**Hand-over note: plate reader customer**

The customer builds readers for X-ray imaging plates. He needs a pick and place unit with suction cups that rides on the reader's rails and passes plates from cassette to scanner. Two go in each reader, 1,000 units a year. Works cost should stay under €400.

**Fixed by the reader**
- Two module 1 racks, 20 degrees, 5 mm wide, 539 mm between their middles. Outboard of each is a guide channel 17.1 mm wide, its middle plane 9 mm above the rack tips. There is 570 mm between the channel floors. A flag marks each end of the run.
- The rails may slope anywhere from level to upright.
- Supply: 24 V DC, 50 W; RS-485; suction 40 kPa below ambient.

**Needed**
- Plates up to 0.3 kg. The reader's guides carry the overhang, leaving at most 0.1 N m of tilt on the unit.
- Cup faces reach 150 mm out from the channel plane and 10 mm behind it. They take plates 110 mm behind the unit's front edge and lay them 60 mm ahead of it. The plate stays parallel to the rails within 3 degrees.
- Changeover in 1.5 s; travel 450 mm at 220 mm/s; up to 80 plates an hour.
- Drive, own weight included: 66 N along the rails, 7.5 N along the cups' path.
- Landing: absorb 4 mm of error, press with at most 10 N.
- Body at most 140 mm along the rails, without the cups, what moves them and the supply line. Mass at most 4 kg.
- Opening the door cuts motor power. The unit may then sink at 0.2 m/s at most, and service staff must be able to push it by hand.
- Dry indoor room; no oil on plates.

We are an ordinary subassembly firm: machining, sheet metal, finishing and assembly in house. Outside we can buy castings, extrusions, printed parts, plastic and rubber mouldings, gears, weldments, electronics and catalogue parts.

## Design

## What the rails and the plate ask

I take x across the rails from the middle, y along them from the front edge, and z out from the underside of the base.

- **Upright rails load the travel.** (3.5 + 0.3) kg × 9.81 = 37 N. The 66 N asked for leaves 29 N for friction and acceleration.
- **Any slope loads the cups' movement.** At 120 mm radius the plate takes 0.35 N m, the heads 0.07 and the arms 0.06: 0.48 N m. The 7.5 N asked for is 0.9 N m.
- **Holding is easy.** Two cups with 25 mm effective diameter hold 2 × 0.040 × π × 25² / 4 = 39 N against 2.9 N of plate. On upright rails friction carries it, which asks a coefficient of 2.9 / 39 = 0.075; dry rubber gives far more.

## Getting the cups over the front edge

| Question | Taken | Weighed | Why it loses |
|---|---|---|---|
| Moving the cups | two arms, 120 mm between pivots | straight slides | needs 160 mm outward and 170 mm along the rails: two slides and two drives, where arms need one |
| Keeping the plate parallel | belt between equal pulleys, one fixed | parallelogram links | the brief's points need 163 degrees of swing, which leaves about 8 degrees to each dead point |
| Driving the travel | a pinion at each end of one shaft | one pinion | 37 N × 0.27 m on rollers 32 mm apart puts 312 N on their flanges |
| Reduction | two belt stages | one stage | 8.3 to 1 from 16 teeth needs a wheel 106 mm across, on an axis only 34 mm up |
| Reduction | two belt stages | bought gearheads | the cost aim favours belts and moulded wheels |

The arms swing from 60 degrees behind upright to 125 ahead. Notches 23.5 mm wide in the base's front let them pass below it. Each head carries a 26-tooth pulley, belted to a fixed 26-tooth pulley on the arm axis. The tilt shared by two heads pulls each belt with 0.05 / 0.01034 = 4.8 N.

Each cup stands on a hollow stem that slides 4.5 mm against a spring. At 0.33 N/mm, squeezed 7 to 11.5 mm, the spring gives 2.3 to 3.8 N. An eccentric at each arm's tip slackens and tensions the head belt.

## Running true in the channels

The channel plane lies 9 mm above the rack tips, so a pinion with its axis there has a 10 mm pitch radius: 20 teeth. The rear roller then sits on the same shaft, and the front one on a stud 32 mm away. All four are flanged 9 × 17 × 5 bearings. They hold the pinions in mesh, and their flanges guide along x.

The cross shaft is 9.525 mm bar. At peak the far pinion lags only 0.03 mm, from 400 × 523 / (77,000 × 808) rad at 10 mm. Cross pins keep both pinions in step.

## Torque through the belts

| | Swing | Travel |
|---|---|---|
| Rated / peak, N m | 0.9 / 1.05 | 0.66 / 0.80 |
| Ratio | 48/16 × 47/17 = 8.29 | 48/16 × 22/17 = 3.88 |
| Motor torque at peak, 90% efficient | 0.14 of 0.24 N m | 0.23 of 0.50 N m |
| Second belt, 3 mm pitch | 1.05 / 0.0224 = 47 N | 0.80 / 0.0105 = 76 N |
| First belt, T2.5 | 20 N | 32 N |

I expect the T2.5 belts to bear about 23 and 36 N, so they limit both drives. In a jam the motors' full 0.24 and 0.50 N m, at 6.37 mm radius, would pull them with 38 and 79 N. The boards therefore cap motor current at 0.73 A for the swing and 0.64 A for the travel, which leaves 22 and 36 N and, at 0.14 and 0.23 N m, no motor torque beyond the peak; the supplier must confirm the belts.

Shared equally, peak thrust puts 40 N on each pinion: 40 / (5 × 1 × 0.32) = 25 MPa at the tooth root, or 50 if one takes it all. Whether acetal stands that dry, over the unit's life, must be worked out.

Both idlers overhang their brackets, and a leaning idler walks its belt off. The motor brackets are therefore 2.66 mm sheet, where everything else is 1.52: (2.66 / 1.52)³ = 5.4 times as stiff.

## What each piece is made of

| Pieces | Material | Process, and what it asks |
|---|---|---|
| Base | steel DC01, 1.52 | laser, bend, powder coat; one blank with flanges for stiffness |
| End plates, shaft and sensor brackets, cable guard, chain shelf and foot | steel DC01, 1.52 | laser, bend, zinc; bearing seats reamed |
| Motor brackets | steel DC01, 2.66 | laser, bend, zinc |
| Arms | PA6-GF30 | moulded with the 47-tooth wheel; 1 degree draft, 2 mm walls |
| Idlers, fixed pulleys, cup holders, pinions, cam, board catches | acetal | moulded; running bores and bearing seats finished afterwards |
| Cups | nitrile rubber | compression moulded, parted behind the lip |
| Arm shaft, studs, pins, stems | stainless 303 | turned |
| Cross shaft | stainless 303 | bright bar, ends ground |
| Eccentrics, board posts | aluminium 6061-T6 | turned |
| Cup springs | stainless 304 | coiled; a catalogue spring must be found, as we don't coil |
| Boards | FR4 | etched and populated |

Cost decides the arm: left and right are one moulding, so one tool makes 2,000 a year. Milling 47 teeth and a ribbed arm from solid would repeat that work on each. Motors, belts, small pulleys, bearings, drag chain, light barriers and air fittings are bought.

## Stops, sensing and a cut supply

A rib on the cam meets the ends of a cradle in the sensor bracket, 3 degrees beyond each end of the working swing. The cam's flag breaks a wide light barrier for homing. Two small barriers on the left end plate find the reader's flags.

A holding brake or worm on the travel would stop staff pushing the carriage. Instead, each back-driven motor switches in a 12 ohm load on its board.

## Air and wires past moving shafts

A hose wrapped round the swing axis would wind up. Air enters the hollow arm shaft by a rotary elbow, leaves at a tee, and runs in two hoses through the hubs and along the arms to a slack loop at each head.

Ribbon and main hose share a drag chain of 26 links, 364 mm. Half the 503 mm stroke takes 252, leaving 112 for the bend and ends. It can be unclipped after its second link and laid aside. The motor and sensor leads run in clips ahead of the cross shaft, with a sheet guard between beside the swing motor.

## Building and servicing it

1. Press studs into the base; build the cross shaft with its end plates, its belt hung over it, and bolt it down.
2. Build the swing drive aside, its first belt hung before the idler goes on. Fit it, the sensor bracket and the guard.
3. Build the heads, arms and shaft, the arm belt hung over the shaft before its second arm goes on, and add the shaft brackets with their fixed pulleys. Run on and tension the head belts and bolt down.
4. Fit the travel drive. Tension the second belts by the brackets' slots, then level the cups at the fixed pulleys.
5. Fit leads, boards, chain, ribbon and air.

Belts can be slackened through the same slots, the motors' slots and the eccentrics. The upper board comes off after its plugs, one clip and one catch.

## Check against the brief

| Target | Verdict |
|---|---|
| Racks, channels, 570 mm | met: pinions 539 apart; 562 over the shaft ends; 17 mm rollers in 17.1 |
| Body 140 mm | met: under 128 with the travel bracket fully forward, over the cable lug on its front |
| 4 kg | met by estimate as drawn, 3.5; the missing swing brake may add 0.5 at most |
| 0.3 kg plate | met: 39 N of hold against 2.9 |
| 150 out, 10 behind | met: 167 and over 20 |
| 110 behind front edge, 60 ahead | met: 130 and 72 |
| Parallel within 3 degrees | to be tested: belt stretch |
| 1.5 s changeover | to be tested with the drive: 185 / 180 = 1.03 s plus short ramps |
| 450 mm at 220 mm/s | stroke met: 503; speed to be tested: 250 mm/s asks 0.19 N m of the motor at 925 rpm |
| 66 N and 7.5 N | to be tested with the belts: 0.66 / 0.010 and 0.9 / 0.12 |
| 4 mm, 10 N | met: 4.5 mm, 2 × 3.8 = 7.6 N |
| 80 plates an hour | to be tested: belt and bush wear, and the pinions' life |
| 24 V and RS-485 | met: both reach the boards by the ribbon |
| 50 W | not met yet: the rails are planned for 2.0 + 0.2 A, 53 W. Motors and the future swing brake must be held to 1.88 A; whether that covers 19 W of mechanical output and the losses is to be tested |
| Sinking at 0.2 m/s | carriage to be tested: estimated 0.13; missed by the arms when they carry a plate, as they drop |
| Pushed by hand | to be tested: no holding brake or self-locking gear on the travel, but upright a push must lift 37 N, and the 12 ohm load resists a fast one |
| Dry indoor room | met: sheet painted or zinc-plated, shafts stainless |
| No oil | to be confirmed: pinions, idlers and tip bushes run dry; the ball bearings of travel and arm shaft are shielded but not sealed, so their makers, and the rotary elbow's, must say whether grease can get out |
| €400 | not costed; served by the shared arm, common studs, bent sheet and stock belts |

One weak spot I can't accept: without power, arms carrying a plate drop onto their stop. At an estimated 3.7 N m that is 270 N on 3.5 mm² of acetal, 77 MPa, above acetal's yield of about 65, so the rib would dent. Before release the swing motor needs a rear shaft end and a spring-applied brake, both missing from the model that follows, that closes when motor power is cut. It must be shown to fit the 22 mm between motor and sensor bracket, and to stop the arms with a 0.3 kg plate without overloading the first belt.

One stays open: the first belts have little in hand at peak, and the capped motors nothing. Unless the supplier allows more pull, both drives need wider first belts and wheels; either way, the caps must then be raised.

design.py (build123d, millimetres) builds the pieces and their assembly, and ends with product, the parts list, where each made piece names the folder of its shop programs. Its other words: bodies: what moves as one, the first standing still; joins: how the copies of a body hold; joints: a tree, each at 0 in the pose drawn; stops: copies that meet at the end of a range; couples: gears, screws, belts and cables; springs: their two ends; cables: drawn only; order: each copy with the way it comes from, and how far; show: about six seconds of the product at work; part_of: the larger machine; yearly: how many are made in a year; spec: the ratings, loads, sizes and flows of such a product; drives: what moves each axis; tools: tool points with their payload. Part 1 of 4:

FILE: design.py
"""Two-arm suction transfer carriage of an imaging plate reader.

x runs along the carriage from its middle, y from the front flange to the back, z up from the bench.
"""
from math import acos, asin, atan2, cos, degrees, dist, pi, radians, sin, sqrt, tan

from build123d import *


# ------------------------------------------------------------------ sheet metal
T = 1.52  # all sheet pieces but the motor brackets
DRIVE_T = 2.66  # the motor brackets, which hold the overhung idlers square against the belts' pull
BEND_R = 1.5
OUT = BEND_R + T  # from an outside corner to the end of its bend
DECK = T  # top of the base
FOOT_TOP = DECK + T
WALL_FOOT = DECK + OUT  # where a bracket's wall leaves its bend
DRIVE_OUT = BEND_R + DRIVE_T
DRIVE_FOOT_TOP, DRIVE_WALL_FOOT = DECK + DRIVE_T, DECK + DRIVE_OUT
M3_CLEAR, M4_CLEAR = 3.4, 4.5
CLINCH_HOLE = 4.2  # for M3 self-clinching nuts and standoffs
SETTING = 1.2  # travel of the slots that set the shafts' end play
MOTOR_IN, MOTOR_OUT, BRACKET_SLOT = 2, 1, 3  # a motor slides to slacken and tension its belt, and its bracket for the second belt

# ------------------------------------------------------------------ base
BASE_DEPTH = 124
FRONT_HALF = 242
END_X = 263.5  # inner faces of the end plates
SHOULDER_Y = 60  # the base widens here
NOTCH_DEPTH, NOTCH_INNER, NOTCH_OUTER = 45, 66, 89.5  # the last two from the middle between the arms
FRONT_FLANGES = [(-FRONT_HALF, -29, 14, 5), (-2, 130, 21, 8), (155, FRONT_HALF, 27, 5)]  # from, to, height, corner radius
REAR_HIGH, REAR_LOW, REAR_RIGHT = 30, 14, 20
REAR_STEPS = (-110, 225)
REAR_LIPS = [(-232, -189, REAR_HIGH), (240, END_X - 2, REAR_RIGHT)]
LIP_WIDTH = 8
COVER_POST, COVER_NUTS = (-153, 116), [(-228, 25), (-192, 25)]  # for the board cover, which stays with the host
EAR_WIDTH, EAR_HEIGHT = 13, 43
TAB_X, TAB_Y, TAB_WIDTH, TAB_HEIGHT = -46.5, 95, 15, 33  # keeps the leads off the cross shaft
EARTH_STUD = (-75, 12)
LEAD_CLIP = (10, 19, 7.9)
DECK_CLIPS, GUARD_CLIP = [(-205, 81), (-110, 81), (-20, 97), (9, 97)], (95, 9)  # hold the leads in front of the cross shaft

# ------------------------------------------------------------------ toothed belts and their wheels
# cord: from a wheel's tips to the belt's pitch line; tooth and groove: widths at both ends of the flanks, depth, and height of a round end
T2_5 = dict(pitch=2.5, cord=0.25, back=0.7, tooth=(1.56, 1, 0.7, 0), groove=(1.65, 0.9, 0.9, 0))  # T2.5: motor belts and head belts
GT_3 = dict(pitch=3, cord=0.38, back=1.26, tooth=(1.95, 1.6, 1.14, 0.64), groove=(2, 1.65, 1.14, 0.64))  # 3GT: arm belt and cross belt
BELT_WIDTH, TRAVEL_BELT_WIDTH = 6, 10
MOTOR_TEETH, IDLER_BIG, HEAD_TEETH = 16, 48, 26  # T2.5
IDLER_SMALL, CROSS_TEETH = 17, 22  # 3GT
ARM_TEETH = 47
SWING_FIRST, SWING_SECOND, TRAVEL_FIRST, TRAVEL_SECOND, HEAD_BELT = 160, 246, 145, 234, 305  # stock lengths


def tip_radius(teeth, form=T2_5):
    return teeth * form["pitch"] / (2 * pi) - form["cord"]


def centres(length, teeth, other_teeth, form=T2_5):
    """Distance between two wheels under a belt of that length."""
    free = length - (teeth + other_teeth) * form["pitch"] / 2
    step = (teeth - other_teeth) * form["pitch"] / pi
    return (free + sqrt(free ** 2 - 2 * step ** 2)) / 4


def polar(start, length, angle):
    return start[0] + length * cos(radians(angle)), start[1] + length * sin(radians(angle))


# ------------------------------------------------------------------ swing axis; places are (y, z)
ARM_MID = 64  # x of the middle between the arms
ARM_AXIS = (26, 34)
ARM_LEAN = 40  # back from upright
ARM_HEADING = 90 - ARM_LEAN
SWING_BACK, SWING_FORWARD = 63, 128  # from upright to the stops
SWING_RANGE = [ARM_LEAN - SWING_BACK, ARM_LEAN + SWING_FORWARD]
# Each head pivots in an eccentric. Turned in, it gives the head belt 4.5 of slack to go on; turned out, it takes up 1.5
HEAD_REACH, THROW, THROW_ANGLE = centres(HEAD_BELT, HEAD_TEETH, HEAD_TEETH), 1.5, 60
ARM_LENGTH = sqrt(HEAD_REACH ** 2 - (THROW * sin(radians(THROW_ANGLE))) ** 2) - THROW * cos(radians(THROW_ANGLE))
TIP_CENTRE = polar(ARM_AXIS, ARM_LENGTH, ARM_HEADING)
TIP_AXIS = polar(TIP_CENTRE, THROW, ARM_HEADING - THROW_ANGLE)
ARM_FACE = 78.5  # the arms' outer faces, from the middle
ARM_THICK, ARM_WALL, ARM_ROOT, ARM_WAIST, ARM_NECK, TIP_D = 7.5, 2, 27, 22.5, 20, 29
ARM_STEP = (57, 60)  # from the hub
HUB_D, HUB_LENGTH, WHEEL_WIDTH, HUB_ROOM, HUB_BOSS, ARM_SEAT = 46, 11.5, 11, 39, 14, 15
RIB, RIB_CELLS = 1.2, (26, 41, 55, 73, 89, 105)
HOSE_LANE, HUB_WINDOW, HOSE_SLOT = 6, (17, 26, 10.4), (51, 72)  # the hose's way through the arm
DRAFT = 1
SHAFT_D, SHAFT_BORE, SEAT_D, JOURNAL_D, SHAFT_FLAT = 11.11, 3.2, 10, 8, 4.2  # bore, seats and flat
SHAFT_LEFT, SHAFT_RIGHT = -109.5, 101
SHAFT_SHOULDER, SHAFT_RELIEF = ARM_FACE - HUB_LENGTH - WHEEL_WIDTH - 0.05, (9.6, 0.9)
PORT_DEPTH, PORT_DRILL = 6.5, (4.2, 8.5)  # M5 at both ends
PRESS = 0.08  # moulded hubs on steel, before the knurl is raised
BEARING_FIT = 0.005  # k5 journals
ARM_KNURL = (SHAFT_SHOULDER + 2, SHAFT_SHOULDER + ARM_SEAT - 1)  # straight knurl under each arm
FITTING_THREAD, SWIVEL_THREAD = 3, 5
TEE_X, TEE_RISE, TEE_HALF, TEE_FLAT = 43, 4.6, 10, 22
BRACKET_FACE = 89.8  # inner faces of the shaft brackets, from the middle
BRACKET_HALF, BRACKET_FOOT, BRACKET_STUD = 22, 21, (14.5, 10.3)
FLANGE_D, FLANGE_THICK, FLANGE_WEB, FLANGE_SCREW_R = 50, 6, 2.5, 17
FLANGE_FACE = BRACKET_FACE + T + FLANGE_THICK
NECK_D, FIXED_BORE, FIXED_SEAT, FIXED_TEETH_WIDTH = 21, 13.4, 15.97, 8
FIXED_LENGTH = FLANGE_FACE - ARM_FACE - 0.5
BEARING_D, BEARING_WIDTH = 16, 5  # 688ZZ
SHIM, SHIM_RIM = 0.5, 1  # keeps each clip off its bearing's outer ring
CAM_X, CAM_HUB, CAM_LENGTH, CAM_SEAT, CAM_D = 84, 6, 22, 14, 30
FLAG_R, FLAG_SPAN, FLAG_START, FLAG_ANGLE = 23, (8, 17), 45, 155  # it darkens the home fork from 83 degrees forward to the end of the swing
CAM_KNURL = (CAM_X - ARM_MID + 1, CAM_X - ARM_MID + CAM_SEAT - 1)
STOP_RIB, STOP_REACH, CRADLE_R = (2, 36), 3.5, 12.5  # a rib between these angles of the cam meets the ends of a cradle in the sensor bracket
STOP_WEB = (22, 35)  # the rib arches over the hose, and beside the hose a web ties it to the hub
STOP_FOOT, STOP_FOOT_HEIGHT = (STOP_RIB[0] - 20, STOP_RIB[1] + 20), 5  # braces the rib on the cam's face, and passes beside the cradle
# under the left arm, the tee, and the cam and right arm; the cam is pressed up to the end of its flat
SHAFT_FLATS = [(-FLANGE_FACE, 1 - SHAFT_SHOULDER), (TEE_X - ARM_MID - TEE_FLAT / 2, TEE_X - ARM_MID + TEE_FLAT / 2), (CAM_X - ARM_MID, FLANGE_FACE)]
SWING_IDLER_ANGLE, SWING_MOTOR_ANGLE = 8, 203
SWING_IDLER = polar(ARM_AXIS, centres(SWING_SECOND, ARM_TEETH, IDLER_SMALL, GT_3), SWING_IDLER_ANGLE)
SWING_MOTOR = polar(SWING_IDLER, centres(SWING_FIRST, IDLER_BIG, MOTOR_TEETH), SWING_MOTOR_ANGLE)
SWING_FACE = 21  # x of the motor's face
SWING_TOP, SWING_STUDS = 66, [(16, 16), (16, 90)]  # a socket reaches the front nut past the arm shaft

# ------------------------------------------------------------------ cup heads; "out" is measured from the arm's outer face
BUSH_BORE, BUSH_D, BUSH_FLANGE, BUSH_LENGTH = 8, 10, 15, 6
TIP_BOSS_HEIGHT, ECCENTRIC_DISC, ECCENTRIC_D, ECCENTRIC_PLAY, ECCENTRIC_GROOVE = 6, 24, 17, 0.05, (3, 0.3)  # all but the disc
SPANNER_HOLE, SPANNER_PITCH, TIP_SCREW = 2, 20, 6  # a pin spanner turns the eccentric and a set screw locks it
PIN_HEAD_D, PIN_HEAD, PIN_RECESS, PIN_SEAT_D, PIN_SEAT = 11, 1.2, (11.5, 1.3), 6, 6.5
HOLDER_OUT = 1.1
HOLDER_TEETH_WIDTH, HOLDER_PLATE, HOLDER_PLATE_R = 7, 2.5, 10.5
HEAD_BELT_OUT = 1.6
STEM_OUT = 15.5
LUG_TOPS, LUG_THICK, LUG_WIDTH = (0, -12), 3, 10
STEM_D, STEM_PLAY, STEM_BORE, STEM_BOTTOM, STEM_THREAD = 5, 0.05, 2, -19, 4.5  # bore and thread
COLLAR_D, COLLAR_Z, COLLAR_THICK = 14, 15, 2.5
CUP_D, CUP_FOOT, CUP_BARB, CUP_LIP = 29, 20, 23.5, 29
CUP_NECK_D, CUP_NECK = 4.4, 4  # stretched 14 % over the stem and squeezed 12 % under its barb
GIVE = COLLAR_Z - HOLDER_PLATE_R
SPRING_D, SPRING_WIRE, SPRING_COILS, SPRING_FREE = 7, 0.5, 6, 22  # wire and free length
SPRING_LENGTH = COLLAR_Z - LUG_TOPS[0]
BARB_DROP, BARB_ROOT, BARB_REACH, LOOP_OUT = 4, 3, 9, 28

# ------------------------------------------------------------------ travel axis; places are (y, z)
# At each end the host has a rack under the pinion and, outboard of it, a channel 17.1 wide for two flanged rollers.
# They hold the pinion in mesh and take the tilting moment, and their flanges guide along x
CROSS_AXIS = (104, 16)
CROSS_D, CROSS_FLAT, CROSS_JOURNAL = 9.525, 3.5, 9  # flat and journals
CROSS_BEARING_D, BEARING_FLANGE, BEARING_SEAT = 17, 1, 16.99  # F689, which also serves as roller, and its reamed hole
TRAVEL_IDLER_ANGLE, TRAVEL_MOTOR_ANGLE = 164.5, -9.5  # the idler passes over the front flange to the end of its bracket's slots
TRAVEL_IDLER = polar(CROSS_AXIS, centres(TRAVEL_SECOND, CROSS_TEETH, IDLER_SMALL, GT_3), TRAVEL_IDLER_ANGLE)
TRAVEL_MOTOR = polar(TRAVEL_IDLER, centres(TRAVEL_FIRST, IDLER_BIG, MOTOR_TEETH), TRAVEL_MOTOR_ANGLE)
TRAVEL_FACE = 220
TRAVEL_TOP, TRAVEL_STUDS, SCREEN_STUD = 67.5, [(-24, 15.5), (-24, 83)], (-6, 36)  # the top bend stands a thickness clear of the motor's slots
TRAVEL_FRONT = 2
PINION_MODULE, PINION_TEETH, PINION_WIDTH, PINION_BOSS = 1, 20, 6, 0.5  # for the host's module 1 racks, 5 wide
PINION_PRESS, PINION_SLOT, CROSS_PIN, CROSS_PIN_Z = 0.05, 2.8, (2, 14), 1.5  # an ISO 2338 pin drives each pinion by a slot
TRAVEL_TURNS = 8
ROLLER = (72, CROSS_AXIS[1])  # the front one; the rear one runs on the cross shaft's end
ROLLER_HEX, ROLLER_HEX_LENGTH, ROLLER_SCREW, ROLLER_THREAD, INNER_RING_D = 11.112, 4, 5, 8.5, 10.8
END_TOPS, END_STUDS = {-1: 43, 1: 32}, [(10.5, 66), (9.5, 89)]
CIRCLIP_GROOVE, CIRCLIP_THICK, CIRCLIP_PLAY = 8.6, 1, 0.1  # DIN 471 for a shaft of 9
# along each end of the cross shaft: circlip, shim, bearing with its flange outside the plate, pinion, roller, shim, circlip
PINION_X = END_X + T + BEARING_FLANGE
CROSS_SHOULDER = PINION_X - BEARING_WIDTH - SHIM - CIRCLIP_THICK
ROLLER_X = PINION_X + PINION_WIDTH + 2 * PINION_BOSS
ROLLER_CLIP_X = ROLLER_X + BEARING_WIDTH + SHIM + CIRCLIP_PLAY
CROSS_END = 281

# ------------------------------------------------------------------ idlers, on like studs; z runs away from the bracket
IDLER_COLLAR, IDLER_HEX, IDLER_BORE, IDLER_PLAY, IDLER_END_PLAY = 3, 15.875, 7, 0.06, 0.2  # the stud inside the hub
IDLER_START = DRIVE_T + IDLER_COLLAR + IDLER_END_PLAY  # from the motor's face
IDLER_WEB, IDLER_RIM, IDLER_FLANGE_D, IDLER_HUB_D, IDLER_LENGTH = 2, 2.7, 40, 12, 27
IDLER_BIG_Z, BELT_MARGIN = 0.3, 1
FIRST_BELT_Z = IDLER_START + IDLER_BIG_Z + BELT_MARGIN
ARM_BELT_Z, CROSS_BELT_Z = (FIRST_BELT_Z + width + 2 * BELT_MARGIN + IDLER_WEB for width in (BELT_WIDTH, TRAVEL_BELT_WIDTH))
IDLER_THREAD = 7.5  # M4
PULLEY_RIM = 1.3  # a bought pulley's flange and the belt's side play
PULLEY_PLAY = 0.03
CROSS_PULLEY_X = TRAVEL_FACE + CROSS_BELT_Z - PULLEY_RIM
CROSS_HUB, CROSS_HUB_R = 6, 8.5

# ------------------------------------------------------------------ motors; lengths are of front cap, stack and rear cap
NEMA_17 = dict(frame=42, pitch=31, hole=3, pilot=22, shaft=5, shaft_length=20, lengths=(12, 16, 11), corner=7.5, ties=31)  # tapped M3
NEMA_23 = dict(frame=56.4, pitch=47.14, hole=5, pilot=38.1, shaft=6.35, shaft_length=20.6, lengths=(11, 23, 13), corner=10.5, ties=34)  # plain holes
MOTOR_GROOVE = 5.5  # along each corner of the NEMA 23, for its nuts
MOTOR_FLAT, MOTOR_FLANGE, LEAD_DROP = 0.5, 5, 9

# ------------------------------------------------------------------ boards and sensors
BOARD_CORNER, BOARD_SIZE, BOARD_THICK, BOARD_INSET, BOARD_HOLE = (-226, 8), (140, 82), 1.6, 4.5, 3.2
LOWER_BOARD_Z, BOARD_PITCH = 10, 30
BOARD_LEVELS = (LOWER_BOARD_Z, LOWER_BOARD_Z + BOARD_PITCH)
BOARD_HOLES = [(x, y) for x in (BOARD_INSET, BOARD_SIZE[0] - BOARD_INSET) for y in (BOARD_INSET, BOARD_SIZE[1] - BOARD_INSET)]
POST_HEX, POST_THREAD, POST_PIN_D, POST_PIN = 6.35, 6.5, 3, 4.2  # thread
POST_LENGTH = BOARD_PITCH - BOARD_THICK
POST_FOOT_D, POST_FOOT = 5.6, 3.5  # turned round, clear of the catch's barb
BUS_Y, MOTOR_PLUG_Y, SENSOR_PLUG_Y = 32, 19, 48  # along the board's edges
PEG_INSET, PEG_HOLE = 2.8, 3  # the motor and sensor sockets each have a locating peg
BUS_PLUG = dict(width=37, height=9, on_board=11, mouth=7, plug=18)
MOTOR_PLUG = dict(width=16, height=9, on_board=11, mouth=3, plug=7)
SENSOR_PLUG = dict(width=12, height=8, on_board=11, mouth=3, plug=6)
SMALL_PLUG = dict(width=10, height=5, on_board=0, mouth=7, plug=5)
PLUG_GRIP = 0.02
CATCH_FOOT, CATCH_ARM, CATCH_BARB, CATCH_WIDTH, CATCH_LENGTH, CATCH_STUD = 2.5, 1.5, 1, 7, 16, (10, 11.5)
CATCH_RAMP, CATCH_RELIEF = 20, 4  # the foot is as thin as the arm this far out, so that it springs with it
CATCH_HOOK, CATCH_REACH = LOWER_BOARD_Z + BOARD_THICK - DECK, CATCH_STUD[0] + 4.5
CATCH_PLACES = [((BOARD_CORNER[0], 8.5, DECK), -1), ((BOARD_CORNER[0] + BOARD_SIZE[0], 89.5, DECK + BOARD_PITCH), 1)]
SENSOR_WALL_X, SENSOR_SHELF_Z, SENSOR_STUDS, SENSOR_SCREW = 82, 42, [(-16, 19.5), (-9, 66)], (13, 59)
WIDE_FORK_X, WIDE_FORK_Y, WIDE_FORK, WIDE_FORK_SLOT = 85.5, 42.5, (22, 24, 7), (13, 9)
FORK_PEG, FORK_PEG_D = (19, 63.5), 2  # keeps the home fork from turning
HOME_BOARD_X, HOME_BOARD_CORNER, HOME_BOARD, HOME_SOCKET = WIDE_FORK_X + WIDE_FORK[0], (46, 30), (24, 22), (12, 17.5)
END_BOARD_CORNER, END_BOARD, END_BOARD_GAP = (84, 28), (38, 22), 4
END_BOARD_HOLES, END_FORKS, END_SOCKET = [(4, 4.5), (33.5, 4.5)], [(14, 8), (29, 14.5)], (23, 4.5)
FORK, FORK_SLOT = (13, 6, 9.5), (5, 7)  # ITR9608-F
GUARD_SPAN, GUARD_Y, GUARD_HEIGHT, GUARD_STUDS = (60, 134), 97.5, 32, [(74, 89), (126, 89)]
GUARD_WING = (30, 24)  # its end and height behind the swing motor
LABEL_X, LABEL_Z, LABEL, MOTOR_LABEL = 59.5, 11, (69, 15, 0.2), (8, 26, 0.2)

# ------------------------------------------------------------------ drag chain, ribbon and air
LINK_PITCH, LINK_WIDTH, LINK_HEIGHT, LINK_CHEEK, LINK_BAR, LINK_BAR_THICK, LINK_PIN = 14, 28, 13, 1.55, 8, 1.5, 4
LINK_INSIDE = LINK_WIDTH - 4 * LINK_CHEEK - 0.2
SHELF_SPACER = 35  # under the chain
SHELF_Z = DECK + SHELF_SPACER
SHELF_STUDS = [(-244, 75.5), (-244, 84.5)]
ANCHOR_X, ANCHOR_Y, ANCHOR_Z, ANCHOR_LINKS = -242.5, 92, SHELF_Z + T + LINK_HEIGHT / 2, 2
CHAIN_END_LENGTH, CHAIN_FOOT_SCREWS = 21, [(15, -7), (15, 7)]
CHAIN_PLANE = Location((-272, 150, 0), (0, 0, 4.5))  # the loose length lies in this plane's x and z
CHAIN_START, CHAIN_SLOPE, STRAIGHT_LINKS = (9, 47.5), 23.5, 10
CHAIN_HEADINGS = [CHAIN_SLOPE] * STRAIGHT_LINKS + [18, -14, -54, -74, -76, -72, -66, -58, -50, -38, -8, 28, 42, 46]
CHAIN_END_HEADING, STRAPPED_LINK, TIED_LINK = 48, 13, 16
OPEN_LINKS, RIBBON_ENTRY = (2, 3), 18
CHAIN_JOINTS = [CHAIN_START]
for heading in CHAIN_HEADINGS:
    CHAIN_JOINTS.append(polar(CHAIN_JOINTS[-1], LINK_PITCH, heading))
RIBBON_WIDTH, RIBBON_THICK, RIBBON_RISE, RIBBON_DROP_X, RIBBON_FOLD_Z = 17.8, 0.8, 4, -248.5, 55
HOSE_D = 6
CLAMPED_HOSE = LINK_BAR_THICK + (HOSE_D - LINK_HEIGHT) / 2  # in both end brackets a tie holds the ribbon on the hose and the hose on the floor
CLAMPED_RIBBON = CLAMPED_HOSE + (HOSE_D + RIBBON_THICK) / 2
TIE_WIDTH, TIE_THICK, ANCHOR_TIE_Y, ANCHOR_PAD = 2.5, 1, 80, (14, 21)
END_TIE_X, END_TIE_SLOT, END_TIE_PITCH = 9, (3.5, 2), 10  # slots
STRAP_TAIL = 20
HOST_PLUG_AT, HOST_PLUG = (296, 78), (27, 8, 27)
COUPLING_AT, COUPLING_LEAN = (300, -19, 88), 20  # in the chain's plane
ELBOW_HEX, ELBOW_D, ELBOW_HEIGHT = 10, 9.5, 20
REDUCER_AT, REDUCER_HALF = (-93, 86, 56), 9

ON_FLOOR = (Align.CENTER, Align.CENTER, Align.MIN)
CLIPS = {2.3: (6, 0.6), 4: (9, 0.7), 5: (11, 0.7), 7: (14, 0.9)}  # DIN 6799: groove: outside, thickness
NUTS = {3: (5.5, 2.4, 4), 4: (7, 3.2, 5), 5: (8, 4.7, 6.2)}  # ISO 4032 and ISO 10511: across flats, height, height over the locking ring
WASHER = (3.2, 7, 0.5)  # ISO 7089 for M3
PAN_HEADS = {3: (5.6, 2.4), 4: (8, 3.1)}  # ISO 7045


# ================================================================== sketch helpers
def outline(*corners):
    """A face through (x, y) corners; a third number rounds that corner."""
    face = Face(Wire.make_polygon([corner[:2] for corner in corners]))
    for corner in corners:
        if len(corner) == 3:
            face = face.fillet_2d(corner[2], [face.vertices().sort_by_distance(corner[:2])[0]])
    return face if face.normal_at().Z > 0 else -face


def half_section(*points):
    """The (radius, z) section of a round piece, for revolve."""
    return Plane.XZ * outline(*points)


def fold(start, end, first, second, thick=T):
    """A right-angle bend along the outside corner from start to end, whose legs leave toward first and second."""
    start, end, first, second = map(Vector, (start, end, first, second))
    out = BEND_R + thick
    with BuildSketch(Plane(start + (first + second) * out, -first, first.cross(second))) as quarter:
        Circle(out)
        Circle(BEND_R, mode=Mode.SUBTRACT)
        Rectangle(out, out, align=Align.MIN, mode=Mode.INTERSECT)
    extrude(quarter.sketch, amount=(end - start).length, dir=(end - start).normalized())


def tooth_points(wide, narrow, depth, crown, more=0.0):
    """(side, depth) points of a belt's tooth or a wheel's groove, widened by more on each side; a round end has a fifth in its middle."""
    flank = [(wide / 2 + more, 0), (narrow / 2 + more, depth - crown)]
    return [*[(-side, down) for side, down in flank], *([(0, depth)] if crown else []), *reversed(flank)]


def tooth_outline(*teeth):
    """A face through the points of each tooth or groove in turn."""
    edges = []
    for (start, *end, last), following in zip(teeth, teeth[1:] + teeth[:1]):
        across_end = Edge.make_three_point_arc(*end) if len(end) == 3 else Edge.make_line(*end)
        edges += [Edge.make_line(start, end[0]), across_end, Edge.make_line(end[-1], last), Edge.make_line(last, following[0])]
    face = Face(Wire(edges))
    return face if face.normal_at().Z > 0 else -face


def toothed(teeth, form=T2_5, less=0.0):
    """The outline of a belt wheel, thinned all round by less."""
    groove = [(tip_radius(teeth, form) - less - depth, side) for side, depth in tooth_points(*form["groove"], 0.7 * less)]
    return tooth_outline(*[[polar((0, 0), r, 360 * k / teeth + degrees(asin(side / r))) for r, side in groove] for k in range(teeth)])


def drafted_teeth(teeth, root, end, form=T2_5):
    """A moulded wheel between two heights, a little fuller at its root so that it draws."""
    sections = [Pos(0, 0, root) * toothed(teeth, form, -0.06), Pos(0, 0, end) * toothed(teeth, form, 0.09)]
    loft(sections, ruled=True)


def setting_slot(width, angle, travel=SETTING):
    SlotOverall(width + travel, width, rotation=angle, mode=Mode.SUBTRACT)


def motor_slots(motor, centre, angle, screw):
    """Slots for a motor's pilot and screws; angle leads from its idler to the motor."""
    middle = polar(centre, (MOTOR_OUT - MOTOR_IN) / 2, angle)
    for places, width in (([middle], motor["pilot"] + 0.2), (motor_holes(motor, middle), screw)):
        with Locations(*places):
            setting_slot(width, angle, MOTOR_IN + MOTOR_OUT)


def sector(inner, outer, start, end):
    """A part of a ring, between two radii and two angles."""
    with BuildSketch() as section:
        with BuildLine():
            outside = CenterArc((0, 0), outer, start, end - start)
            inside = CenterArc((0, 0), inner, start, end - start)
            Line(outside @ 0, inside @ 0)
            Line(outside @ 1, inside @ 1)
        make_face()
    return section.sketch


def flatted(diameter, flat):
    """A D section with its flat toward +x."""
    with BuildSketch() as section:
        Circle(diameter / 2)
        with Locations((flat, 0)):
            Rectangle(diameter, diameter, align=(Align.MIN, Align.CENTER), mode=Mode.SUBTRACT)
    return section.sketch


def clip_groove(radius, start, size):
    """Section points of the groove for an E-clip, in rising z."""
    end = start + CLIPS[size][1] + 0.05
    return [(radius, start), (size / 2, start), (size / 2, end), (radius, end)]


def circlip_groove(start):
    """Section points of the groove for a circlip in a journal of 9, in rising z."""
    end = start + CIRCLIP_THICK + CIRCLIP_PLAY
    return [(CROSS_R, start), (CIRCLIP_GROOVE / 2, start), (CIRCLIP_GROOVE / 2, end), (CROSS_R, end)]


def turned_round(points):
    return [(r, -z) for r, z in reversed(points)]


def across(x, place, way=1, heading=90):
    """A place on an axis along x: z points way along it, and x toward heading, counted from +y to +z."""
    return Plane((x, *place), (0, cos(radians(heading)), sin(radians(heading))), (way, 0, 0)).location


def bearing_to(start, end):
    return degrees(atan2(end[1] - start[1], end[0] - start[0]))


def motor_holes(motor, centre=(0, 0)):
    return [(centre[0] + a * motor["pitch"] / 2, centre[1] + b * motor["pitch"] / 2) for a in (-1, 1) for b in (-1, 1)]


X, Y, Z = Vector(1, 0, 0), Vector(0, 1, 0), Vector(0, 0, 1)
SIDES = (-1, 1)
# each motor has three screws, which a driver reaches with the belt on; the fourth hole lies behind the idler
SWING_SCREWS, TRAVEL_SCREWS = ([hole for hole in motor_holes(motor, centre) if dist(hole, idler) > (IDLER_FLANGE_D + PAN_HEADS[4][0]) / 2]
                               for motor, centre, idler in ((NEMA_17, SWING_MOTOR, SWING_IDLER), (NEMA_23, TRAVEL_MOTOR, TRAVEL_IDLER)))
BRACKET_STUDS = [(ARM_MID + side * (BRACKET_FACE + T + BRACKET_STUD[0]), ARM_AXIS[0] + way * BRACKET_STUD[1]) for side in SIDES for way in SIDES]
END_PLATE_STUDS = [(side * (END_X - inset), y) for side in SIDES for inset, y in END_STUDS]
SWING_FOOT_STUDS, TRAVEL_FOOT_STUDS = [(SWING_FACE + x, y) for x, y in SWING_STUDS], [(TRAVEL_FACE + x, y) for x, y in TRAVEL_STUDS]
DRIVE_STUDS = SWING_FOOT_STUDS + TRAVEL_FOOT_STUDS  # longer, for the thicker feet
FOOT_STUDS = END_PLATE_STUDS + SWING_FOOT_STUDS + [(SENSOR_WALL_X + x, y) for x, y in SENSOR_STUDS] + GUARD_STUDS + BRACKET_STUDS + TRAVEL_FOOT_STUDS
CATCH_STUDS = [(x + way * CATCH_STUD[0], y - way * CATCH_STUD[1]) for (x, y, z), way in CATCH_PLACES]
BASE_STUDS = FOOT_STUDS + CATCH_STUDS + [EARTH_STUD, COVER_POST] + SHELF_STUDS  # flush from below
BOARD_STANDOFFS = [(BOARD_CORNER[0] + x, BOARD_CORNER[1] + y) for x, y in BOARD_HOLES]
END_STANDOFFS = [(END_BOARD_CORNER[0] + y, END_BOARD_CORNER[1] + z) for y, z in END_BOARD_HOLES]


# ================================================================== sheet pieces
def make_base():
    rear, wide = BASE_DEPTH - OUT, END_X + T
    notches = [(ARM_MID - NOTCH_OUTER, ARM_MID - NOTCH_INNER), (ARM_MID + NOTCH_INNER, ARM_MID + NOTCH_OUTER)]
    tab_left, tab_right = TAB_X - TAB_WIDTH / 2, TAB_X + TAB_WIDTH / 2
    ear_left, ear_right = COVER_POST[0] - EAR_WIDTH / 2, COVER_POST[0] + EAR_WIDTH / 2
    with BuildPart() as base:
        with BuildSketch():
            add(outline((-FRONT_HALF, OUT),
                        *[c for a, b in notches for c in ((a, OUT), (a, NOTCH_DEPTH, 3), (b, NOTCH_DEPTH, 3), (b, OUT))],
                        (FRONT_HALF, OUT), (FRONT_HALF, SHOULDER_Y, 3), (wide, SHOULDER_Y, 2), (wide, rear),
                        (-wide, rear), (-wide, SHOULDER_Y, 2), (-FRONT_HALF, SHOULDER_Y, 3)))
            # the window that the tab is bent out of, with a relief at each side
            add(outline((tab_left - 2, TAB_Y - TAB_HEIGHT, 2), (tab_right + 2, TAB_Y - TAB_HEIGHT, 2),
                        (tab_right + 2, TAB_Y + OUT + 2, 0.8), (tab_right, TAB_Y + OUT + 2, 0.8), (tab_right, TAB_Y + OUT),
                        (tab_left, TAB_Y + OUT), (tab_left, TAB_Y + OUT + 2, 0.8), (tab_left - 2, TAB_Y + OUT + 2, 0.8)), mode=Mode.SUBTRACT)
            with Locations(*BASE_STUDS):
                Circle(3 / 2, mode=Mode.SUBTRACT)
            with Locations(*BOARD_STANDOFFS):
                Circle(CLINCH_HOLE / 2, mode=Mode.SUBTRACT)
        extrude(amount=T)
        for left, right, height, corner in FRONT_FLANGES:
            fold((left, 0, 0), (right, 0, 0), Y, Z)
            extrude(Plane.XZ * outline((left, OUT), (right, OUT), (right, height, corner), (left, height, corner)), amount=T, dir=Y)
        fold((-wide, BASE_DEPTH, 0), (wide, BASE_DEPTH, 0), -Y, Z)
        with BuildSketch(Plane.XZ.offset(-BASE_DEPTH)):
            add(outline((-wide, OUT), (wide, OUT), (wide, REAR_RIGHT, 2), (REAR_STEPS[1], REAR_RIGHT, 2), (REAR_STEPS[1], REAR_LOW, 2),
                        (REAR_STEPS[0], REAR_LOW, 3), (REAR_STEPS[0], REAR_HIGH, 3), (ear_right, REAR_HIGH, 2), (ear_right, EAR_HEIGHT, 6),
                        (ear_left, EAR_HEIGHT, 6), (ear_left, REAR_HIGH, 2), (-wide, REAR_HIGH, 2)))
            with Locations(*COVER_NUTS):
                Circle(CLINCH_HOLE / 2, mode=Mode.SUBTRACT)
        extrude(amount=T)
        for left, right, height in REAR_LIPS:
            fold((left, BASE_DEPTH, height + OUT), (right, BASE_DEPTH, height + OUT), -Y, -Z)
            edge = BASE_DEPTH - LIP_WIDTH
            extrude(Pos(0, 0, height + OUT) * outline((left, rear), (left, edge, 2), (right, edge, 2), (right, rear)), amount=T, dir=-Z)
        fold((tab_left, TAB_Y, 0), (tab_right, TAB_Y, 0), Y, Z)
        extrude(Plane.XZ.offset(-TAB_Y) * outline((tab_left, OUT), (tab_right, OUT), (tab_right, TAB_HEIGHT - 4), (tab_right - 4, TAB_HEIGHT),
                                                  (tab_left + 4, TAB_HEIGHT), (tab_left, TAB_HEIGHT - 4)), amount=T, dir=Y)
    return base.part


def make_end_plate(side):
    """x = 0 is the inner face. The left plate also carries the end sensors' board."""
    front, foot_rear, rear, foot = SHOULDER_Y + 2, 100, BASE_DEPTH - 2, 15
    with BuildPart() as plate:
        with BuildSketch(Plane.YZ):
            add(outline((front, WALL_FOOT), (rear, WALL_FOOT, 1), (rear, END_TOPS[side], 3), (83, END_TOPS[side], 3), (77, 24, 3), (front, 24, 6)))
            with Locations(CROSS_AXIS):
                Circle(BEARING_SEAT / 2, mode=Mode.SUBTRACT)
            with Locations(ROLLER):
                Circle(ROLLER_SCREW / 2 + 0.05, mode=Mode.SUBTRACT)
            if side < 0:
                with Locations(*END_STANDOFFS):
                    Circle(CLINCH_HOLE / 2, mode=Mode.SUBTRACT)
                with Locations((END_BOARD_CORNER[0] + END_SOCKET[0], END_BOARD_CORNER[1] + END_SOCKET[1])):
                    RectangleRounded(SMALL_PLUG["width"] + 2, SMALL_PLUG["height"] + 3, 1, mode=Mode.SUBTRACT)
        extrude(amount=side * T)
        fold((side * T, front, DECK), (side * T, foot_rear, DECK), -side * X, Z)
        with BuildSketch(Plane.XY.offset(DECK)):
            add(outline((-side * BEND_R, front), (-side * foot, front, 2), (-side * foot, foot_rear, 2), (-side * BEND_R, foot_rear)))
            with Locations(*[(-side * inset, y) for inset, y in END_STUDS]):
                setting_slot(M3_CLEAR, 0)
        extrude(amount=T)
    return plate.part


def make_left_end_plate():
    return make_end_plate(-1)


def make_right_end_plate():
    return make_end_plate(1)


def make_shaft_bracket():
    """x = 0 is the face toward the arm, y = 0 the arm shaft."""
    half = BRACKET_HALF - 4
    with BuildPart() as bracket:
        with BuildSketch(Plane.YZ):
            add(outline((-half, WALL_FOOT), (half, WALL_FOOT), (half, 10), (BRACKET_HALF + 1, 24, 4), (BRACKET_HALF + 1, ARM_AXIS[1] + BRACKET_HALF, 16),
                        (-BRACKET_HALF - 1, ARM_AXIS[1] + BRACKET_HALF, 16), (-BRACKET_HALF - 1, 24, 4), (-half, 10)))
            with Locations((0, ARM_AXIS[1])):
                Circle(NECK_D / 2 + 0.1, mode=Mode.SUBTRACT)
                with GridLocations(2 * FLANGE_SCREW_R, 0, 2, 1):
                    Circle(CLINCH_HOLE / 2, mode=Mode.SUBTRACT)
        extrude(amount=T)
        fold((0, -half, DECK), (0, half, DECK), X, Z)
        with BuildSketch(Plane.XY.offset(DECK)):
            add(outline((OUT, -half), (T + BRACKET_FOOT, -half, 3), (T + BRACKET_FOOT, half, 3), (OUT, half)))
            with Locations(*[(T + BRACKET_STUD[0], way * BRACKET_STUD[1]) for way in SIDES]):
                setting_slot(M3_CLEAR, 0)
        extrude(amount=T)
    return bracket.part


def make_swing_bracket():
    """x = 0 is the motor's face. The wall's foot ends short, to let the leads pass in front of the cross shaft."""
    front, wall_rear, rear, back, top_front, foot, lip = 10, 85.5, 96, 107, 66, 27, 8
    with BuildPart() as bracket:
        with BuildSketch(Plane.YZ):
            add(outline((front, DRIVE_WALL_FOOT), (wall_rear, DRIVE_WALL_FOOT), (wall_rear, 22, 5), (back, 34, 3), (back, SWING_TOP - DRIVE_OUT), (top_front, SWING_TOP - DRIVE_OUT),
                        (56, 52, 3), (41, 52, 3), (41, 18, 3), (front, 12, 3)))
            motor_slots(NEMA_17, SWING_MOTOR, SWING_MOTOR_ANGLE, M3_CLEAR)  # NEMA 17 face
            with Locations(SWING_IDLER):
                Circle(4 / 2, mode=Mode.SUBTRACT)
        extrude(amount=-DRIVE_T)
        fold((-DRIVE_T, front, DECK), (-DRIVE_T, wall_rear, DECK), X, Z, DRIVE_T)
        with BuildSketch(Plane.XY.offset(DECK)):
            add(outline((BEND_R, front), (foot, front, 3), (foot, rear, 3), (BEND_R + 8, rear, 3), (BEND_R + 2, wall_rear), (BEND_R, wall_rear)))
            with Locations(*SWING_STUDS):
                setting_slot(M3_CLEAR, 90, BRACKET_SLOT)
        extrude(amount=DRIVE_T)
        fold((-DRIVE_T, top_front, SWING_TOP), (-DRIVE_T, back, SWING_TOP), X, -Z, DRIVE_T)
        extrude(Pos(0, 0, SWING_TOP) * outline((BEND_R, top_front), (lip, top_front, 2), (lip, back, 2), (BEND_R, back)), amount=DRIVE_T, dir=-Z)
    return bracket.part


def make_travel_bracket():
    """x = 0 is the motor's face."""
    gusset_y, rear, foot, top_lip, front_lip, lip_foot = 5.4, 89, 41, 7, 10.5, 30
    wall_front, wall_top, foot_front = TRAVEL_FRONT + DRIVE_OUT, TRAVEL_TOP - DRIVE_OUT, gusset_y + DRIVE_OUT
    with BuildPart() as bracket:
        with BuildSketch(Plane.YZ):
            add(outline((foot_front, DRIVE_WALL_FOOT), (rear, DRIVE_WALL_FOOT), (rear, wall_top), (wall_front, wall_top), (wall_front, lip_foot - 2), (foot_front, 16)))
            motor_slots(NEMA_23, TRAVEL_MOTOR, TRAVEL_MOTOR_ANGLE, M4_CLEAR)  # NEMA 23 face
            with Locations(TRAVEL_IDLER):
                Circle(4 / 2, mode=Mode.SUBTRACT)
        extrude(amount=DRIVE_T)
        fold((DRIVE_T, foot_front, DECK), (DRIVE_T, rear, DECK), -X, Z, DRIVE_T)
        with BuildSketch(Plane.XY.offset(DECK)):
            add(outline((-BEND_R, foot_front), (-BEND_R, rear), (-foot, rear, 3), (-foot, foot_front)))
            with Locations(*TRAVEL_STUDS):
                setting_slot(M3_CLEAR, 90, BRACKET_SLOT)
        extrude(amount=DRIVE_T)
        # the guard in front of the motor; behind the lip it is cut back for the screen's nut
        fold((-foot, gusset_y, DECK), (-5, gusset_y, DECK), Y, Z, DRIVE_T)
        extrude(Plane.XZ.offset(-gusset_y) * outline((-foot, DRIVE_WALL_FOOT), (-5, DRIVE_WALL_FOOT), (-5, lip_foot, 2), (-front_lip, lip_foot, 2),
                                                     (-front_lip, 42, 2), (-25, 42, 3), (-foot, 26, 3)), amount=DRIVE_T, dir=Y)
        fold((DRIVE_T, wall_front + 1, TRAVEL_TOP), (DRIVE_T, rear, TRAVEL_TOP), -X, -Z, DRIVE_T)
        extrude(Pos(0, 0, TRAVEL_TOP) * outline((-BEND_R, wall_front + 1), (-BEND_R, rear), (-top_lip, rear, 2), (-top_lip, wall_front + 1, 1)), amount=DRIVE_T, dir=-Z)
        fold((DRIVE_T, TRAVEL_FRONT, lip_foot), (DRIVE_T, TRAVEL_FRONT, wall_top - 1), -X, Y, DRIVE_T)
        with BuildSketch(Plane.XZ.offset(-TRAVEL_FRONT)):
            add(outline((-BEND_R, lip_foot), (-BEND_R, wall_top - 1), (-top_lip, wall_top - 1, 2), (-front_lip, 44), (-front_lip, lip_foot, 3)))
            with Locations(SCREEN_STUD):
                Circle(CLINCH_HOLE / 2, mode=Mode.SUBTRACT)
        extrude(amount=-DRIVE_T)
    return bracket.part


def make_sensor_bracket():
    """x = 0 is the wall's face toward the swing motor. The two ends of its cradle are the stops of the swing."""
    front, wall_front, shelf_front, rear, foot, shelf = 13, 45, 52, 75, 22, 23
    top, horn = SENSOR_SHELF_Z + T, CRADLE_R + 5
    back_stop, front_stop = (ARM_HEADING + swing + flank for swing, flank in zip(SWING_RANGE, STOP_RIB))
    with BuildPart() as bracket:
        with BuildSketch(Plane.XY.offset(DECK)):
            add(outline((-BEND_R, front), (-BEND_R, rear), (-foot, rear, 3), (-foot, front, 3)))
            with Locations(*SENSOR_STUDS):
                Circle(M3_CLEAR / 2, mode=Mode.SUBTRACT)
        extrude(amount=T)
        fold((T, front, DECK), (T, rear, DECK), -X, Z)
        with BuildSketch(Plane.YZ):
            add(outline((front, WALL_FOOT), (rear, WALL_FOOT), (rear, top - OUT), (wall_front, top - OUT, 3), (*polar(ARM_AXIS, horn, back_stop), 1),
                        ARM_AXIS, (*polar(ARM_AXIS, horn, front_stop), 1), (front, 9, 2)))
            with Locations(ARM_AXIS):
                Circle(CRADLE_R, mode=Mode.SUBTRACT)
        extrude(amount=T)
        fold((0, shelf_front, top), (0, rear, top), X, -Z)
        with BuildSketch(Plane.XY.offset(SENSOR_SHELF_Z)):
            add(outline((OUT, shelf_front), (shelf, shelf_front, 2), (shelf, rear, 2), (OUT, rear)))
            with Locations(SENSOR_SCREW):
                Circle(M3_CLEAR / 2, mode=Mode.SUBTRACT)
            with Locations(FORK_PEG):
                Circle(FORK_PEG_D / 2 + 0.1, mode=Mode.SUBTRACT)
        extrude(amount=T)
    return bracket.part


def make_cable_guard():
    """Stands between the leads and the cross shaft; y = 0 is the face toward the shaft."""
    (left, right), (wing_end, wing_top), foot, window = GUARD_SPAN, GUARD_WING, 15, 69
    with BuildPart() as guard:
        with BuildSketch(Plane.XY.offset(DECK)):
            add(outline((left, -OUT), (left, -foot, 3), (right, -foot, 3), (right, -OUT)))
            with Locations(*[(x, y - GUARD_Y) for x, y in GUARD_STUDS]):
                Circle(M3_CLEAR / 2, mode=Mode.SUBTRACT)
        extrude(amount=T)
        fold((left, 0, DECK), (right, 0, DECK), -Y, Z)
        with BuildSketch(Plane.XZ):
            add(outline((left, WALL_FOOT), (right, WALL_FOOT), (right, GUARD_HEIGHT - 4), (right - 4, GUARD_HEIGHT), (left, GUARD_HEIGHT, 2),
                        (left, wing_top, 2), (wing_end, wing_top, 3), (wing_end, WALL_FOOT + 2, 3), (left, WALL_FOOT + 2, 1)))
            add(outline((window, 19, 2), (window + 14, 19, 2), (window + 10, 29, 2), (window, 29, 2)), mode=Mode.SUBTRACT)
            add(outline((right - 26, 9, 3), (right - 8, 9, 3), (right - 8, 20, 3), (right - 26, 20, 3)), mode=Mode.SUBTRACT)
            with Locations((right - 15, 26)):
                SlotOverall(9, 3.5, mode=Mode.SUBTRACT)
        extrude(amount=T)
    return guard.part

def make_chain_shelf():
    """x = 0 is the middle of the chain, z = 0 the underside."""
    front, step, rear, half, tongue, lip = 24, 64, 114, LINK_WIDTH / 2, (-3, 12), 12
    with BuildPart() as shelf:
        with BuildSketch():
            add(outline((tongue[0], front + OUT), (tongue[1], front + OUT), (tongue[1], step), (half, step + 4), (half, rear, 3),
                        (-half, rear, 3), (-half, step, 3), (tongue[0], step, 2)))
            with Locations(*[(x - ANCHOR_X, y) for x, y in SHELF_STUDS]):
                Circle(M3_CLEAR / 2, mode=Mode.SUBTRACT)
        extrude(amount=T)
        fold((tongue[0], front, T), (tongue[1], front, T), Y, -Z)
        extrude(Plane.XZ.offset(-front) * outline((tongue[0], -BEND_R), (tongue[0], T - lip, 3), (tongue[1], T - lip, 3), (tongue[1], -BEND_R)), amount=T, dir=Y)
    return shelf.part


def make_chain_foot():
    """Bolts the chain's free end to the host. z = 0 is the underside, x runs along the last link."""
    back, start, end, front, rear = -28, 4, CHAIN_END_LENGTH, -LINK_WIDTH / 2, LINK_WIDTH / 2 + OUT + 0.5
    with BuildPart() as foot:
        with BuildSketch():
            add(outline((start, front, 2), (end, front, 2), (end, rear - OUT), (back, rear - OUT), (back, rear - 9, 2), (start, rear - 9, 3)))
            with Locations(*CHAIN_FOOT_SCREWS):
                Circle(CLINCH_HOLE / 2, mode=Mode.SUBTRACT)
            with Locations(*[(END_TIE_X, way * END_TIE_PITCH / 2) for way in SIDES]):
                RectangleRounded(*END_TIE_SLOT, 0.5, mode=Mode.SUBTRACT)
        extrude(amount=T)
        fold((back, rear, 0), (end, rear, 0), -Y, Z)
        with BuildSketch(Plane.XZ.offset(-rear)):
            add(outline((back, OUT), (end, OUT), (end, 16, 3), (-6, 24, 3), (-24, 48, 3), (-40, 42, 3), (-42, 22, 3)))
            with Locations((-34, 37), (-12, 20)):
                Circle(M4_CLEAR / 2, mode=Mode.SUBTRACT)
        extrude(amount=T)
    return foot.part


# ================================================================== moulded pieces
def arm_half_width(x):
    if x < ARM_STEP[1]:
        return ARM_ROOT / 2
    return (ARM_WAIST + (ARM_NECK - ARM_WAIST) * (x - ARM_STEP[1]) / (ARM_LENGTH - TIP_D / 2 - ARM_STEP[1])) / 2


def arm_plan(start, end, inset=0):
    side = [(x, arm_half_width(x) - inset) for x in (start, *ARM_STEP, end)]
    return outline(*[(x, -y) for x, y in side], *reversed(side))


def arm_windows():
    """The hose's two openings in the arm's outer face."""
    with BuildPart() as windows:
        for start, end, depth in (HUB_WINDOW, (*HOSE_SLOT, ARM_WALL)):
            with BuildSketch():
                with Locations(((start + end) / 2, 0)):
                    RectangleRounded(end - start, HOSE_LANE, 1)
            extrude(amount=depth, taper=DRAFT)
    return windows.part


def moulded_arm(reaming_stock=0.0):
    """The arm before its tip is tapped. z = 0 is the outer face, x runs from the hub to the tip."""
    top, lean = HUB_LENGTH + WHEEL_WIDTH, tan(radians(DRAFT))
    first, last = HUB_D / 2 - 6, ARM_LENGTH - TIP_D / 2 + 5
    bore = SEAT_D - PRESS
    with BuildPart() as arm:
        extrude(arm_plan(first, last), amount=ARM_THICK, taper=DRAFT)
        extrude(-(Pos(0, 0, ARM_THICK) * arm_plan(first + 1, last - 1, ARM_WALL)), amount=ARM_THICK - ARM_WALL, taper=DRAFT, mode=Mode.SUBTRACT)
        # the lattice, which leaves a lane for the hose as far as its slot
        for near, far in zip(RIB_CELLS, RIB_CELLS[1:]):
            for way in SIDES:
                end = (near, way * (HOSE_LANE + RIB) / 2) if near < HOSE_SLOT[1] else (near, -way * (arm_half_width(near) - ARM_WALL + 0.3))
                with BuildSketch(Plane.XY.offset(ARM_WALL)):
                    SlotArc(Edge.make_line(end, (far, way * (arm_half_width(far) - ARM_WALL + 0.3))), RIB)
                extrude(amount=ARM_THICK - ARM_WALL - 0.3, taper=DRAFT)
        # hub and belt wheel
        Cone(HUB_D / 2, HUB_D / 2 - lean * HUB_LENGTH, HUB_LENGTH, align=ON_FLOOR)
        drafted_teeth(ARM_TEETH, HUB_LENGTH, top, GT_3)
        revolve(half_section((HUB_BOSS / 2 + lean * (top - ARM_WALL), ARM_WALL), (HUB_ROOM / 2 - lean * (top - ARM_WALL), ARM_WALL),
                             (HUB_ROOM / 2, top), (HUB_BOSS / 2, top)), Axis.Z, mode=Mode.SUBTRACT)
        for angle in (60, 180, 300):
            spoke = Rot(0, 0, angle) * Pos((HUB_BOSS + HUB_ROOM) / 4, 0, ARM_WALL) * outline((-7.2, -1), (7, -1), (7, 1), (-7.2, 1))
            extrude(spoke, amount=top - 2 * ARM_WALL, taper=DRAFT)
        extrude(flatted(bore, SHAFT_FLAT - PRESS / 2), amount=top, mode=Mode.SUBTRACT)
        Cone(bore / 2 + 0.6, bore / 2 + 0.5, top - ARM_SEAT, align=ON_FLOOR, mode=Mode.SUBTRACT)
        with Locations((0, 0, top - 1)):
            Cone(bore / 2 - 0.01, bore / 2 + 0.3, 1, align=ON_FLOOR, mode=Mode.SUBTRACT)
        # tip, cored round the eccentric's seat, with a bridge for the set screw
        with Locations((ARM_LENGTH, 0)):
            Cone(TIP_D / 2, TIP_D / 2 - lean * ARM_THICK, ARM_THICK, align=ON_FLOOR)
        rim, boss, seat = TIP_D / 2 - ARM_WALL, ECCENTRIC_D / 2 + ARM_WALL, ECCENTRIC_D / 2 - reaming_stock
        revolve(Pos(ARM_LENGTH, 0) * half_section((0, 0), (seat, 0), (seat, TIP_BOSS_HEIGHT), (boss, TIP_BOSS_HEIGHT), (boss + 0.1, ARM_WALL),
                                                  (rim - 0.1, ARM_WALL), (rim, ARM_THICK), (0, ARM_THICK)), Axis((ARM_LENGTH, 0, 0), Z), mode=Mode.SUBTRACT)
        with BuildSketch(Plane.XY.offset(ARM_WALL)):
            with Locations((ARM_LENGTH + (boss + rim) / 2 - 0.3, 0)):
                Rectangle(rim - boss + 2.4, TIP_BOSS_HEIGHT)
        extrude(amount=TIP_BOSS_HEIGHT - ARM_WALL, taper=DRAFT)
        add(arm_windows(), mode=Mode.SUBTRACT)
    return arm.part


def make_arm():
    """Left and right are the same piece."""
    with BuildPart() as arm:
        add(moulded_arm())
        with Locations(Location((ARM_LENGTH, 0, TIP_BOSS_HEIGHT / 2), (0, 90, 0))):
            Cylinder(3 / 2, TIP_D, align=ON_FLOOR, mode=Mode.SUBTRACT)
    return arm.part


def make_fixed_pulley(boring_stock=0.0):
    """Carries an arm bearing and holds the head belt still; z = 0 is the flange's outer face."""
    neck_end, r, lean, seat = FIXED_LENGTH - FIXED_TEETH_WIDTH, FLANGE_D / 2, 0.1, FIXED_SEAT / 2 - boring_stock
    with BuildPart() as pulley:
        revolve(half_section((BEARING_D / 2 + 0.4, 0), (r, 0), (r - lean, FLANGE_THICK), (r - 2.2, FLANGE_THICK), (r - 2.2 - lean, FLANGE_WEB),
                             (NECK_D / 2 + 1.2 + lean, FLANGE_WEB), (NECK_D / 2 + 1.2, FLANGE_THICK), (NECK_D / 2, FLANGE_THICK), (NECK_D / 2 - lean, neck_end),
                             (0, neck_end), (0, BEARING_WIDTH), (seat, BEARING_WIDTH), (seat, 0.4 + boring_stock)), Axis.Z)
        extrude(Pos(0, 0, neck_end) * toothed(HEAD_TEETH), amount=FIXED_TEETH_WIDTH)
        with Locations((0, 0, BEARING_WIDTH)):
            Cone(FIXED_BORE / 2, FIXED_BORE / 2 + 2 * lean, FIXED_LENGTH - BEARING_WIDTH, align=ON_FLOOR, mode=Mode.SUBTRACT)
        # the slots let the cup be set level
        for way in SIDES:
            with BuildSketch(Plane.XY.offset(FLANGE_WEB)):
                with Locations((0, way * FLANGE_SCREW_R)):
                    SlotOverall(11.5, 7.6)
            extrude(amount=FLANGE_THICK - FLANGE_WEB, taper=DRAFT)
            with BuildSketch(Plane.XY.offset(FLANGE_THICK)):
                with Locations((0, way * FLANGE_SCREW_R)):
                    SlotOverall(7.7, 3.8)
            extrude(amount=-FLANGE_THICK, taper=DRAFT, mode=Mode.SUBTRACT)
    return pulley.part


def moulded_holder():
    """The cup holder before its lugs are reamed. z = 0 is the pulley's face toward the arm, +x is up."""
    plate_top, stem_z = HOLDER_TEETH_WIDTH + HOLDER_PLATE, STEM_OUT - HOLDER_OUT
    bottom, lug_end = LUG_TOPS[1] - LUG_THICK, STEM_OUT - HOLDER_OUT + LUG_WIDTH / 2
    with BuildPart() as holder:
        extrude(toothed(HEAD_TEETH), amount=HOLDER_TEETH_WIDTH)
        with BuildSketch(Plane.XY.offset(HOLDER_TEETH_WIDTH)):
            Circle(HOLDER_PLATE_R)
            add(outline((0, -6), (0, 6), (bottom - 1, 6, 1), (bottom - 1, -6, 1)))
        extrude(amount=HOLDER_PLATE)
        for top in LUG_TOPS:
            with BuildSketch(Plane.XY.offset(plate_top)):
                with Locations((top - LUG_THICK / 2, 0)):
                    Rectangle(LUG_THICK, LUG_WIDTH)
            extrude(amount=lug_end - plate_top, taper=0.6)
        chamfer(holder.edges().filter_by(Axis.X).group_by(Axis.Z)[-1], 2)
        revolve(half_section((5.1, 0), (7.4, 0), (7.3, HOLDER_TEETH_WIDTH), (5.2, HOLDER_TEETH_WIDTH)), Axis.Z, mode=Mode.SUBTRACT)
        revolve(half_section((0, 0), (PIN_SEAT_D / 2 + 0.4, 0), (PIN_SEAT_D / 2, 0.4), (PIN_SEAT_D / 2, HOLDER_TEETH_WIDTH), (0, HOLDER_TEETH_WIDTH)), Axis.Z, mode=Mode.SUBTRACT)
    return holder.part


def make_cup_holder():
    with BuildPart() as holder:
        add(moulded_holder())
        with Locations(Location((0, 0, STEM_OUT - HOLDER_OUT), (0, 90, 0))):
            Cylinder(STEM_D / 2, 4 * COLLAR_Z, mode=Mode.SUBTRACT)
    return holder.part


def moulded_idler(belt_width):
    """Two belt wheels in one, before the bore is reamed; z = 0 is the hub's end at the stud's collar."""
    width, hub, room = belt_width + 2 * BELT_MARGIN, IDLER_HUB_D / 2, tip_radius(IDLER_BIG) - IDLER_RIM
    web, small = IDLER_BIG_Z + width, IDLER_BIG_Z + width + IDLER_WEB
    with BuildPart() as idler:
        drafted_teeth(IDLER_BIG, web, IDLER_BIG_Z)
        revolve(half_section((0, 0), (room + 0.15, 0), (room, web), (0, web)), Axis.Z, mode=Mode.SUBTRACT)
        revolve(half_section((0, 0), (hub - 0.15, 0), (hub, web), (IDLER_FLANGE_D / 2, web), (IDLER_FLANGE_D / 2, small), (hub, small),
                             (hub - 0.25, IDLER_LENGTH), (0, IDLER_LENGTH)), Axis.Z)
        drafted_teeth(IDLER_SMALL, small, small + width, GT_3)
        for angle in range(0, 360, 60):
            spoke = Rot(0, 0, angle) * Pos(0, 0, web) * outline((hub - 1, -0.7), (room + 1, -0.7), (room + 1, 0.7), (hub - 1, 0.7))
            extrude(-spoke, amount=width - 2, taper=DRAFT)
        bore = IDLER_BORE / 2
        revolve(half_section((0, 0), (bore + 0.3, 0), (bore - 0.4, 0.7), (bore - 0.5, web), (bore - 0.3, IDLER_LENGTH), (0, IDLER_LENGTH)), Axis.Z, mode=Mode.SUBTRACT)
    return idler.part


def make_idler(belt_width):
    with BuildPart() as idler:
        add(moulded_idler(belt_width))
        Cylinder(IDLER_BORE / 2, IDLER_LENGTH, align=ON_FLOOR, mode=Mode.SUBTRACT)
    return idler.part


def make_swing_idler():
    return make_idler(BELT_WIDTH)


def make_travel_idler():
    return make_idler(TRAVEL_BELT_WIDTH)


def make_home_cam():
    """Its flag breaks the home sensor's beam, and its rib ends the swing. +x is the shaft's flat, z = 0 the hub's end."""
    r, hub, (flag_start, flag_end) = CAM_D / 2, SHAFT_D / 2 + 2, FLAG_SPAN
    middle = FLAG_START + FLAG_ANGLE / 2
    with BuildPart() as cam:
        revolve(half_section((0, 0), (hub - 0.1, 0), (hub, CAM_HUB), (r, CAM_HUB), (r, flag_start), (r - 0.25, CAM_LENGTH), (r - 2, CAM_LENGTH),
                             (r - 2.25, flag_start), (hub, flag_start), (hub - 0.15, CAM_SEAT), (0, CAM_SEAT)), Axis.Z)
        for inset, start, mode in ((0, flag_start, Mode.ADD), (2, flag_start + 2, Mode.SUBTRACT)):
            inner, half = r - 1 + inset * 0.75, FLAG_ANGLE / 2 - inset * 3.2
            flag = Pos(0, 0, flag_end if inset else start) * sector(inner, FLAG_R - inset, middle - half, middle + half)
            extrude(flag, amount=flag_end - start, dir=-Z if inset else Z, taper=DRAFT, mode=mode)
        for inner, outer, angles, height in ((hub - 0.6, r - 1, STOP_WEB, CAM_HUB + STOP_REACH), (CRADLE_R - 0.1, r - 0.1, STOP_FOOT, STOP_FOOT_HEIGHT),
                                             (CRADLE_R, r - 0.2, STOP_RIB, CAM_HUB + STOP_REACH)):
            extrude(Pos(0, 0, CAM_HUB) * sector(inner, outer, *angles), amount=height, dir=-Z, taper=0.6)
        extrude(flatted(SHAFT_D - PRESS, SHAFT_FLAT - PRESS / 2), amount=CAM_LENGTH, mode=Mode.SUBTRACT)
        add(cam_hose_way(), mode=Mode.SUBTRACT)
    return cam.part


def cam_hose_way():
    with BuildPart() as way:
        with Locations((SHAFT_FLAT + TEE_RISE + 0.3, 0, 0)):
            Cone(3.15, 3, FLAG_SPAN[0], align=ON_FLOOR)
            with Locations((0, 0, FLAG_SPAN[0])):
                Cone(3, 3.15, FLAG_SPAN[0], align=ON_FLOOR)
    return way.part
